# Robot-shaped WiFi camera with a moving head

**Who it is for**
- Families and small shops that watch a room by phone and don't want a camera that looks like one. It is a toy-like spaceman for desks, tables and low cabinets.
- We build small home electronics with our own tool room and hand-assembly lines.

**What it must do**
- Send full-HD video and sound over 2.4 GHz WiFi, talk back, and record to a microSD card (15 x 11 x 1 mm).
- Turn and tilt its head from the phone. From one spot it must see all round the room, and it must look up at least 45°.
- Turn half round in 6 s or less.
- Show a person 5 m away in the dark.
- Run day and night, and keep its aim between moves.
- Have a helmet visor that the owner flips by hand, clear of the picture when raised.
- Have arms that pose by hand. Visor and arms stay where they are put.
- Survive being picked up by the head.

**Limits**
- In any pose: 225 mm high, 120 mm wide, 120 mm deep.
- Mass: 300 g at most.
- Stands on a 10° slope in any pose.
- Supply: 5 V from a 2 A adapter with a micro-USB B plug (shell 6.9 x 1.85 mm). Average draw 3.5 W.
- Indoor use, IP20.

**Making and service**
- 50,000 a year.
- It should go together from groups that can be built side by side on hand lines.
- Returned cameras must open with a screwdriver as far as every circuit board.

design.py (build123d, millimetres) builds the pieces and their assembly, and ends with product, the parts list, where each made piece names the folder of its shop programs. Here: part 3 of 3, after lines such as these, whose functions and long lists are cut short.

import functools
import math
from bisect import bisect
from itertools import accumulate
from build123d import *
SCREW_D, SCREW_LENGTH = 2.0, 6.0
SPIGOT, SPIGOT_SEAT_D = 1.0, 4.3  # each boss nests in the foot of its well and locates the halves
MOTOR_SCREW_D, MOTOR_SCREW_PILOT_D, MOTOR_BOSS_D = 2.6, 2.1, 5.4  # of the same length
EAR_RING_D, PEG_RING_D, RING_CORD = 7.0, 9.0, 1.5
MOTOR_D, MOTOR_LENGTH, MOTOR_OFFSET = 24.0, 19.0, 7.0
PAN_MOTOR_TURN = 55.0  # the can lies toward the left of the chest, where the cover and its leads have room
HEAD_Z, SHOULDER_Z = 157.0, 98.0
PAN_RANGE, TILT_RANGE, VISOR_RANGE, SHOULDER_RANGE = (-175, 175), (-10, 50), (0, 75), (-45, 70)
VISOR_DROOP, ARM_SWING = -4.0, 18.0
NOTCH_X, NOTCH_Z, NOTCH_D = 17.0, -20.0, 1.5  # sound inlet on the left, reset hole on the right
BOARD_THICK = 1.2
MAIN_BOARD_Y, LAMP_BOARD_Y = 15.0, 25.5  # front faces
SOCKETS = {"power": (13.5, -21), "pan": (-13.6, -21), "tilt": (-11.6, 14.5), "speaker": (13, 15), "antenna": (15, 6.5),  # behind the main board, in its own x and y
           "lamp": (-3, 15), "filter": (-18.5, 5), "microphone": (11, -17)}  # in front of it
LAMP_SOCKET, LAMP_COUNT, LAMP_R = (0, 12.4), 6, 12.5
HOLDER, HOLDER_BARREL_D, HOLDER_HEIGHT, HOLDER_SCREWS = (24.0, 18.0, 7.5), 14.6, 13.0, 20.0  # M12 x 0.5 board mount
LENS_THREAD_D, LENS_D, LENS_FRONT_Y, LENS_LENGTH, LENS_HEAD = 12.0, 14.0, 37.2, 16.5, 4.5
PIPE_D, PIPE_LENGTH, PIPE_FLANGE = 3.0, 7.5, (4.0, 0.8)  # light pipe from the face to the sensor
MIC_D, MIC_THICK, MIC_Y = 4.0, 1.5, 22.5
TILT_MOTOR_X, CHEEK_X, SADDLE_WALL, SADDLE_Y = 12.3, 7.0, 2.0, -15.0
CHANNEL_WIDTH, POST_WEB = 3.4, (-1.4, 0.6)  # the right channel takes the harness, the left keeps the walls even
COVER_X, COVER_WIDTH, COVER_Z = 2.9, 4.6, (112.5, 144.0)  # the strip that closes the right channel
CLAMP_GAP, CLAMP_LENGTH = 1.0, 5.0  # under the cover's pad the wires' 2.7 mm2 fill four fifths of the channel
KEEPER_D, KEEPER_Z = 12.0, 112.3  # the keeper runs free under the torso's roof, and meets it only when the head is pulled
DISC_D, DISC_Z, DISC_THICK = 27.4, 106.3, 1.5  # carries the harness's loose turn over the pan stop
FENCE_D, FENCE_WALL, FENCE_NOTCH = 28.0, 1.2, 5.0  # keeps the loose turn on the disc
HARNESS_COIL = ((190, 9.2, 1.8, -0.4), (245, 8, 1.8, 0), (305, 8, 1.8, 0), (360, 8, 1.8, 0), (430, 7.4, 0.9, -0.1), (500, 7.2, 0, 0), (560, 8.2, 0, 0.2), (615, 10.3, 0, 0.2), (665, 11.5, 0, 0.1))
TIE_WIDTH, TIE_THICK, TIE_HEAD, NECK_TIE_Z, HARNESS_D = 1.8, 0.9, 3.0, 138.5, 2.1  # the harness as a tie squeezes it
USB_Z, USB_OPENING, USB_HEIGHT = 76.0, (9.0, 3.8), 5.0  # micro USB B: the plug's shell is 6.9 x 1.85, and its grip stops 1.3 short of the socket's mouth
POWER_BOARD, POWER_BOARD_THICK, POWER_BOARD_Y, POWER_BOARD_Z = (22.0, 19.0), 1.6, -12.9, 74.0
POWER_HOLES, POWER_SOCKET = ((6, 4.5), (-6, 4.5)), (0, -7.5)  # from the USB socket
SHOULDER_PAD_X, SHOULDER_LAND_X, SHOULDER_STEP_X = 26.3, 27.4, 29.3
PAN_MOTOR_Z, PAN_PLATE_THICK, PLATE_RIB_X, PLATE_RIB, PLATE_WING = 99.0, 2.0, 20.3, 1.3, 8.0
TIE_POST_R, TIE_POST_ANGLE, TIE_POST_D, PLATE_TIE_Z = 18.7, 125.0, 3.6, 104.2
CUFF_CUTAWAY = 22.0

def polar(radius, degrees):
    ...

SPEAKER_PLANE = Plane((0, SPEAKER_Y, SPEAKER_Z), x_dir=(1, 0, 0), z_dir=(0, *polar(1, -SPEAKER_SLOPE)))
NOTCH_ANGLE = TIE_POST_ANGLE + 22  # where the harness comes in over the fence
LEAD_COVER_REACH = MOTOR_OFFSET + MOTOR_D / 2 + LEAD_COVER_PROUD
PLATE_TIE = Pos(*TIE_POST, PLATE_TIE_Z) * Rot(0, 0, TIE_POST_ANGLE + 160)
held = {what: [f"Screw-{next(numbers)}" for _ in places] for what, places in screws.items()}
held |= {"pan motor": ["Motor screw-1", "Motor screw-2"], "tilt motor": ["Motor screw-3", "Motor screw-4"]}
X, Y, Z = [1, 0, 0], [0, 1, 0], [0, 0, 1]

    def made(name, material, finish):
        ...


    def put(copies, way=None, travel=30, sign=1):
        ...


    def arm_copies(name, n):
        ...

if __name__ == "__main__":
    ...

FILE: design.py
    def arm_steps(name, n):
        way = [0, *polar(1, ARM_SWING)]
        return {"group": f"{name} arm", "steps": [
            put(f"{name} arm back-1"), put([f"{name} hand-1", f"Wrist trim-{n}"], way),
            {"put": [f"{name} arm front-1"], "path": [[SPIGOT * 1.1 * v for v in way], [0, *polar(30, ARM_SWING + CUFF_CUTAWAY + 8)]]}, put(held[f"{name.lower()} arm"], way, sign=-1),
            {"put": [f"Shoulder O-ring-{n}"], "in_place": "opened"}]}  # a closed ring, stretched over the peg's flange

    def leg_steps(name, n, s):
        ankle, *inner = held[f"{name.lower()} leg"]
        return {"group": f"{name} leg", "steps": [
            put(f"Boot-{n}"), put(f"Sole-{n}", Z, sign=-1), put(held[f"{name.lower()} sole"], Z, sign=-1), put(f"Sole pad-{n}", Z, sign=-1),
            put(f"{name} leg inner-1", X, sign=-s), put(f"{name} leg outer-1", X, sign=s), put(ankle, X, sign=s), put(inner, X, sign=-s), put(f"Ankle trim-{n}", X, sign=s)]}

    def on(body, x, y, z, way):
        """A point of a cable; in the head, z counts from its centre."""
        return body, Vector(x, y, z + (HEAD_Z if body == "head" else 0)), Vector(way).normalized()

    def plug(socket, y, way):
        x, z = SOCKETS[socket]
        return on("head", -x, y, z, way)

    def round_pan(body, radius, angle, z, outward=0.0, onward=0.0, up=0.0):
        """A point of a cable, by its place round the pan axis and its way in the same terms."""
        return on(body, *polar(radius, angle), z, Vector(outward, onward, up).rotate(Axis.Z, angle))

    def lead(diameter, colours, *points):
        """A wire of each colour, bundled round the line through the points; under the neck cover's pad the bundle is pressed flat."""
        radius = diameter / 2 / math.sin(math.pi / len(colours)) if len(colours) > 1 else 0
        wires, before = [[] for _ in colours], points[0][2]
        aside = before.cross(Vector(1, 1, 1)).normalized()
        for body, at, way in points:
            aside, before = aside - (before + way) * (aside.dot(way) / (1 + before.dot(way))), way
            clamped = body == "neck" and abs(at.Z - NECK_TIE_Z) <= CLAMP_LENGTH / 2
            for k, wire in enumerate(wires):
                out = aside.rotate(Axis((0, 0, 0), way), 360 * k / len(wires)) * radius
                if clamped:
                    out.X *= (CLAMP_GAP - diameter) / 2 / radius
                wire.append([body, list(at + out), list(way)])
        return [{"d": diameter, "finish": f"{colour} rubber", "through": wire} for colour, wire in zip(colours, wires)]

    def through_neck(s):
        """Through the plate's tie, over the fence, a loose turn and two thirds on the disc, and up the closed channel to the clamp; s is the lead's side in the harness."""
        aside, turn_z, middle = 0.8 * s, DISC_Z + DISC_THICK + 1, (POST_WEB[1] + COVER_X) / 2
        tied = (PLATE_TIE * Pos(0.25 * s, -(TIE_POST_D + HARNESS_D) / 2)).position
        return [on("torso", *tied, Z), round_pan("torso", FENCE_D / 2 + 0.6, NOTCH_ANGLE - 3 * s, turn_z + 0.2, -1, 0.5),
                *(round_pan("torso" if angle <= 360 else "neck", radius - aside, angle, turn_z + lift, outward, 1) for angle, radius, lift, outward in HARNESS_COIL),
                on("neck", 11 - aside, -4, turn_z, Y), on("neck", 7, -aside, turn_z, (-1, 0, 0.1)), on("neck", 2.8, -aside, COVER_Z[0] - 1.15, (-1, 0, 1.1)), on("neck", middle, -aside, COVER_Z[0] + 1.6, Z),
                on("neck", middle, -aside, NECK_TIE_Z - 8, Z), *(on("neck", POST_WEB[1] + CLAMP_GAP / 2, -aside, NECK_TIE_Z + end * CLAMP_LENGTH / 2, Z) for end in (-1, 1)),
                on("neck", middle + 0.2, -aside, COVER_Z[1] + 0.6, (0.3, 0, 1))]

    behind, ahead = MAIN_BOARD_Y - BOARD_THICK, MAIN_BOARD_Y + 1.7
    pair, five = ("red", "black"), ("red", "orange", "yellow", "pink", "blue")
    inlet_z = USB_Z + POWER_SOCKET[1]
    white, black = "#e9e9ec plastic", "black plastic"
    tie = {"bought": "cable tie 1.8 x 60", "material": "PA6", "finish": black}
    stepper = "24BYJ48 geared stepper motor, 5 V unipolar, 64:1 gearbox, 0.03 N m"
    product = {
        "name": "Robot-shaped WiFi pan-tilt camera",
        "yearly": 50000,
        "pieces": {
            **{k: v for name in ("Torso back", "Torso front", "Head rear", "Head front", "Right arm front", "Right arm back", "Left arm front", "Left arm back",
                                 "Right leg outer", "Right leg inner", "Left leg outer", "Left leg inner", "Boot", "Sole", "Pan plate", "Tilt saddle")
               for k, v in made(name, "ABS", white).items()},
            **{k: v for name in ("Right hand", "Left hand", "Ear cap", "Wrist trim", "Ankle trim") for k, v in made(name, "ABS", black).items()},
            **{k: v for name in ("Neck post", "Neck cover") for k, v in made(name, "acetal (POM)", "#3a3432 plastic").items()},
            **made("Face window", "PC", "#0c0c10 plastic"),  # black, passes infrared
            **made("Visor", "PC", "#1b1b20 plastic"),
            **{k: v for name in ("Lens ring", "Sensor sleeve") for k, v in made(name, "silicone", "black rubber").items()},
            **made("Sole pad", "rubber", "black rubber"),
            **{k: v for name in ("Main board", "Infrared board", "Power board") for k, v in made(name, "FR4", "black").items()},
            "Stepper case": {"bought": stepper, "material": "steel", "finish": "zinc steel", "grams": 28},
            "Stepper shaft": {"bought": stepper, "material": "brass", "finish": "brass", "grams": 2},
            "Lens holder": {"bought": "M12 lens holder with switched infrared filter, 20 mm screws", "material": "PC", "finish": black, "grams": 4,
                            "threads": [{"male": False, "d": LENS_THREAD_D, "pitch": 0.5, "from": [0, 0, HOLDER_HEIGHT], "to": [0, 0, 4.5]}]},
            "Lens": {"bought": "M12 camera lens 3.6 mm f/2.1", "material": "glass", "finish": black, "grams": 4,
                     "threads": [{"male": True, "d": LENS_THREAD_D, "pitch": 0.5, "from": [0, 0, -LENS_HEAD], "to": [0, 0, -LENS_LENGTH]}]},
            "Light pipe": {"bought": f"light pipe {PIPE_D:g} x {PIPE_LENGTH:g}, rear mount, clear", "material": "PC", "finish": "clear", "grams": 0.07},
            "Speaker": {"bought": "speaker 28 mm 8 ohm 1 W, with lead and plug", "material": "steel", "finish": "zinc steel", "grams": 5},
            "Microphone": {"bought": "electret microphone 4 x 1.5, with lead and plug", "material": "aluminium", "finish": "aluminium", "grams": 0.2},
            "Antenna": {"bought": "2.4 GHz film antenna, self-adhesive, with coaxial lead and U.FL plug", "material": "polyimide", "finish": black, "grams": 0.5},
            "Visor O-ring": {"bought": f"ORING {EAR_RING_D:g}x{RING_CORD:g}"},
            "Shoulder O-ring": {"bought": f"ORING {PEG_RING_D:g}x{RING_CORD:g}"},
            "Screw": {"bought": f"TAPPING {SCREW_D:g}x{SCREW_LENGTH:g}"},
            "Motor screw": {"bought": f"TAPPING {MOTOR_SCREW_D:g}x{SCREW_LENGTH:g}"},
            "Neck tie": tie,
            "Plate tie": tie,
        },
        "bodies": {
            "torso": ["Torso back-1"],
            "neck": ["Neck post-1", "Neck cover-1", "Stepper shaft-1", "Stepper shaft-2", "Neck tie-1"],
            "head": ["Head rear-1", "Head front-1", "Face window-1", "Tilt saddle-1", "Stepper case-2", "Main board-1", "Infrared board-1", "Lens holder-1", "Lens-1",
                     "Lens ring-1", "Sensor sleeve-1", "Light pipe-1", "Microphone-1", "Speaker-1", "Antenna-1", "Visor O-ring-1",
                     *(s for what in ("head", "main board", "lamp board", "holder", "saddle", "tilt motor") for s in held[what])],
            "visor": ["Visor-1", "Ear cap-1", "Ear cap-2"],
            "right arm": arm_copies("Right", 1),
            "left arm": arm_copies("Left", 2),
        },
        "joins": [
            ["Head front-1", "Head rear-1", "snap"],  # at the crown; pressing on the front shell there lets it go
            ["Lens-1", "Lens holder-1", "glue"],  # a drop on the thread, after focusing
            ["Stepper shaft-1", "Neck post-1", "press"], ["Stepper shaft-2", "Neck post-1", "press"],
            ["Light pipe-1", "Sensor sleeve-1", "press"],
            ["Neck tie-1", "Neck post-1", "tie"], ["Neck tie-1", "Neck cover-1", "tie"], ["Plate tie-1", "Pan plate-1", "tie"],  # they clamp the harness at both ends of its loose turn
            ["Face window-1", "Head front-1", "glue"], ["Microphone-1", "Head front-1", "glue"], ["Speaker-1", "Head rear-1", "glue"],
            ["Ear cap-1", "Visor-1", "glue"], ["Ear cap-2", "Visor-1", "glue"],
            ["Ankle trim-1", "Right leg outer-1", "glue"], ["Ankle trim-2", "Left leg outer-1", "glue"],
            ["Antenna-1", "Head front-1", "glue"], ["Sole pad-1", "Sole-1", "glue"], ["Sole pad-2", "Sole-2", "glue"],  # by their own adhesive backing
        ],
        "joints": [
            {"name": "pan", "type": "hinge", "on": "torso", "moves": "neck", "at": [0, 0, KEEPER_Z], "axis": Z, "range": PAN_RANGE},
            {"name": "tilt", "type": "hinge", "on": "neck", "moves": "head", "at": [0, 0, HEAD_Z], "axis": X, "range": TILT_RANGE},
            {"name": "visor", "type": "hinge", "on": "head", "moves": "visor", "at": [0, 0, HEAD_Z], "axis": X, "range": VISOR_RANGE, "holds_by": ["Visor O-ring-1", "Ear cap-1"]},
            *({"name": f"{name} shoulder", "type": "hinge", "on": "torso", "moves": f"{name} arm", "at": [s * SHOULDER_STEP_X, 0, SHOULDER_Z], "axis": X,
               "range": SHOULDER_RANGE, "holds_by": [f"Shoulder O-ring-{n}", "Torso back-1"]} for name, n, s in (("right", 1, 1), ("left", 2, -1))),
        ],
        "stops": [
            *({"joint": "pan", "at": end, "between": ["Neck post-1", "Pan plate-1"]} for end in PAN_RANGE),
            *({"joint": "tilt", "at": end, "between": ["Tilt saddle-1", "Neck post-1"]} for end in TILT_RANGE),
            *({"joint": "visor", "at": end, "between": ["Ear cap-1", shell]} for end, shell in zip(VISOR_RANGE, ("Head front-1", "Head rear-1"))),
            *({"joint": f"{name.lower()} shoulder", "at": end, "between": [f"{name} arm {half}-1", f"Torso {half}-1"]}
              for name in ("Right", "Left") for end, half in zip(SHOULDER_RANGE, ("back", "front"))),
        ],
        "drives": [  # the torques are those at 100 steps a second; at full speed a stepper gives less
            {"joint": "pan", "by": ["Stepper case-1", "Stepper shaft-1"], "rated": 0.03, "peak": 0.034, "speed": 40},
            {"joint": "tilt", "by": ["Stepper case-2", "Stepper shaft-2"], "rated": 0.03, "peak": 0.034, "speed": 30},
        ],
        "tools": [{"on": "Lens-1", "at": [0, LENS_FRONT_Y - 0.3, HEAD_Z], "payload_kg": 0}],

        # Rails: 5 V, 2 A from a USB adapter, through the power board's fuse and the neck pair (26 AWG) to the main board: 0.7 A in use, 1.2 A with everything on.
        # There, converters make 3.3 V (0.4 A), 1.8 V (0.1 A) and 1.0 V (0.4 A), and a linear regulator 2.8 V (0.03 A) for the image sensor.
        # Pan and tilt steppers: 5 V, 0.1 A a phase, ULN2803A, five-core leads; they home against their stops and need no encoder or brake.
        # Filter coil: 3.3 V, 0.13 A pulses, DRV8837. Lamps: 5 V, 0.15 A, AO3400A, four-core lead that also carries the light sensor.
        # Speaker: PAM8302A, 5 V. Microphone: processor input, biased from the linear 2.8 V through a filter. Antenna: coaxial lead to the radio. No stop button: the drives give 0.03 N m.
        "cables": [
            *lead(0.9, pair, on("torso", 0, POWER_BOARD_Y + POWER_BOARD_THICK, inlet_z, Y), on("torso", 0, -3.5, inlet_z, Y), on("torso", -5, 12, inlet_z + 4, (-0.5, 1, 0.6)),
                 on("torso", -8.7, 18.4, PAN_MOTOR_Z - MOTOR_LENGTH + 2, Z), on("torso", -9.2, 19, PAN_MOTOR_Z - 7, (-0.1, 0, 1)), on("torso", -12.7, 17.9, PAN_MOTOR_Z + 0.4, (-0.45, -0.6, 0.8)),
                 *through_neck(-1), on("neck", 5, 1.2, HEAD_Z - 9.2, (1, 0.45, 0.55)), on("neck", 7.4, 6.2, HEAD_Z - 8.6, (-0.35, 1, -0.15)), on("neck", 0, 9.6, HEAD_Z - 11, (-1, 0, -0.1)),
                 on("head", -12, 1, -15.6, (-0.4, -0.2, -1)), plug("power", 6, Y), plug("power", behind, Y)),
            *lead(0.6, five, round_pan("torso", LEAD_COVER_REACH, 90 + PAN_MOTOR_TURN, PAN_MOTOR_Z - 5, 1), round_pan("torso", LEAD_COVER_REACH + 3.1, 89 + PAN_MOTOR_TURN, PAN_MOTOR_Z - 1.9, onward=-0.3, up=1),
                 *through_neck(1), on("neck", 5.8, -0.8, HEAD_Z - 8.5, (1, 0.1, 0)), on("head", 9, 1.5, -16, (0, 0, -1)),
                 on("head", 9.5, 1, -25, (0.1, -0.1, -1)), on("head", 11, -3, -29, (0.3, -1, 0)), on("head", 12.5, -7, -25, (0.3, 0, 1)),  # the loop that the tilt draws on
                 plug("pan", -3, Y), plug("pan", behind, Y)),
            *lead(0.6, five, on("head", TILT_MOTOR_X + 5, -LEAD_COVER_REACH, 0, (0, -1, 0)), on("head", 18, -25.6, 4, Z), on("head", 20, -8, 14.5, Y), plug("tilt", 9, Y), plug("tilt", behind, Y)),
            *lead(0.7, pair, on("head", -10, -28, 14.8, SPEAKER_PLANE.z_dir), plug("speaker", -13, Y), plug("speaker", behind, Y)),
            *lead(0.5, pair, on("head", -NOTCH_X, MIC_Y, NOTCH_Z, (0, -1, 0)), plug("microphone", ahead, X)),
            *lead(0.5, pair, on("head", HOLDER[0] / 2, 18, -2.5, X), plug("filter", ahead, Z)),
            *lead(0.6, (*pair, "yellow", "white"), plug("lamp", ahead, Z), on("head", 1.5, 19.7, 21.5, (-0.5, 1, 0)), on("head", 0, LAMP_BOARD_Y - BOARD_THICK - 1.7, LAMP_SOCKET[1], (0, 0, -1))),
            *lead(1.1, ["grey"], plug("antenna", behind - 2.3, (-1, -0.3, 0)), on("head", -24, 7.5, 15, Z), on("head", -11, 19, 30.7, (1, 0.5, 0.5))),
        ],
        "order": [  # the harness is laid in before the neck cover, and the leads are plugged in before the face and the torso front go on; the neck's bearings and the visor's ring are greased
            {"group": "camera", "steps": [put("Main board-1"), put("Lens holder-1", Y), put(held["holder"], Y, sign=-1), put("Lens-1", Y)]},
            {"group": "light port", "steps": [put("Sensor sleeve-1"), put("Light pipe-1", Y, sign=-1)]},
            {"group": "face", "steps": [
                put("Head front-1"), put("Face window-1", Y), put(["Lens ring-1", "Microphone-1", "Antenna-1"], Y, 45, -1), put("@light port", Y, 45, -1),
                put("Infrared board-1", Y, 45, -1), put(held["lamp board"], Y, 45, -1), put("@camera", Y, 50, -1), put(held["main board"], Y, sign=-1)]},
            {"group": "pan drive", "steps": [put("Pan plate-1"), put(["Stepper case-1", "Stepper shaft-1"], Z, sign=-1), put(held["pan motor"], Z, sign=-1)]},
            {"group": "neck", "steps": [  # the motors are pressed on while the bare post can be backed
                put("Neck post-1"), put("@pan drive", Z, sign=-1), put("Neck cover-1", X), {"put": ["Neck tie-1", "Plate tie-1"], "in_place": "tied"},
                {"put": ["Tilt saddle-1"], "path": [[-SADDLE_WALL - 0.15, 0, 0], [0, -30, 0]]}, put(["Stepper case-2", "Stepper shaft-2"], X), put(held["tilt motor"], X)]},
            {"group": "head", "steps": [
                put("Head rear-1"), put("Speaker-1", Y, 50), put("@neck", Y, 50), put(held["saddle"], Y, 40), put("Visor O-ring-1", Y),
                put("@face", Y, 50), put(held["head"], Y, 50, -1), put("Visor-1", Y, 60), put("Ear cap-1", X), put("Ear cap-2", X, sign=-1)]},
            arm_steps("Right", 1), arm_steps("Left", 2), leg_steps("Right", 1, 1), leg_steps("Left", 2, -1),
            put("Torso back-1"), put("Power board-1", Y), put(held["power board"], Y),
            put("@Right leg", Y, 60), put(held["hips"][0], Y), put("@Left leg", Y, 60), put(held["hips"][1], Y), put("@head", Y, 60), put(held["pan plate"], Y),
            put("@Right arm", Y, 40), put("@Left arm", Y, 40),
            put("Torso front-1", Y, 60), put(held["torso"], Y, sign=-1),
        ],
        "show": [
            {"move": {"visor": VISOR_RANGE[1]}, "seconds": 0.8},
            {"move": {"pan": 170, "tilt": 10}, "seconds": 1.8},
            {"move": {"tilt": 45, "right shoulder": 65}, "seconds": 0.9},
            {"move": {"pan": 110, "tilt": -10, "left shoulder": 40}, "seconds": 1},
            {"move": {"pan": -60, "tilt": 15, "right shoulder": 0, "left shoulder": 0}, "seconds": 1.8},
            {"move": {"pan": 0, "tilt": 0, "visor": 0}, "seconds": 0.9},
        ],
        "spec": {"grams": 250, "volts": 5, "watts": 3.5, "ip": 20},
    }
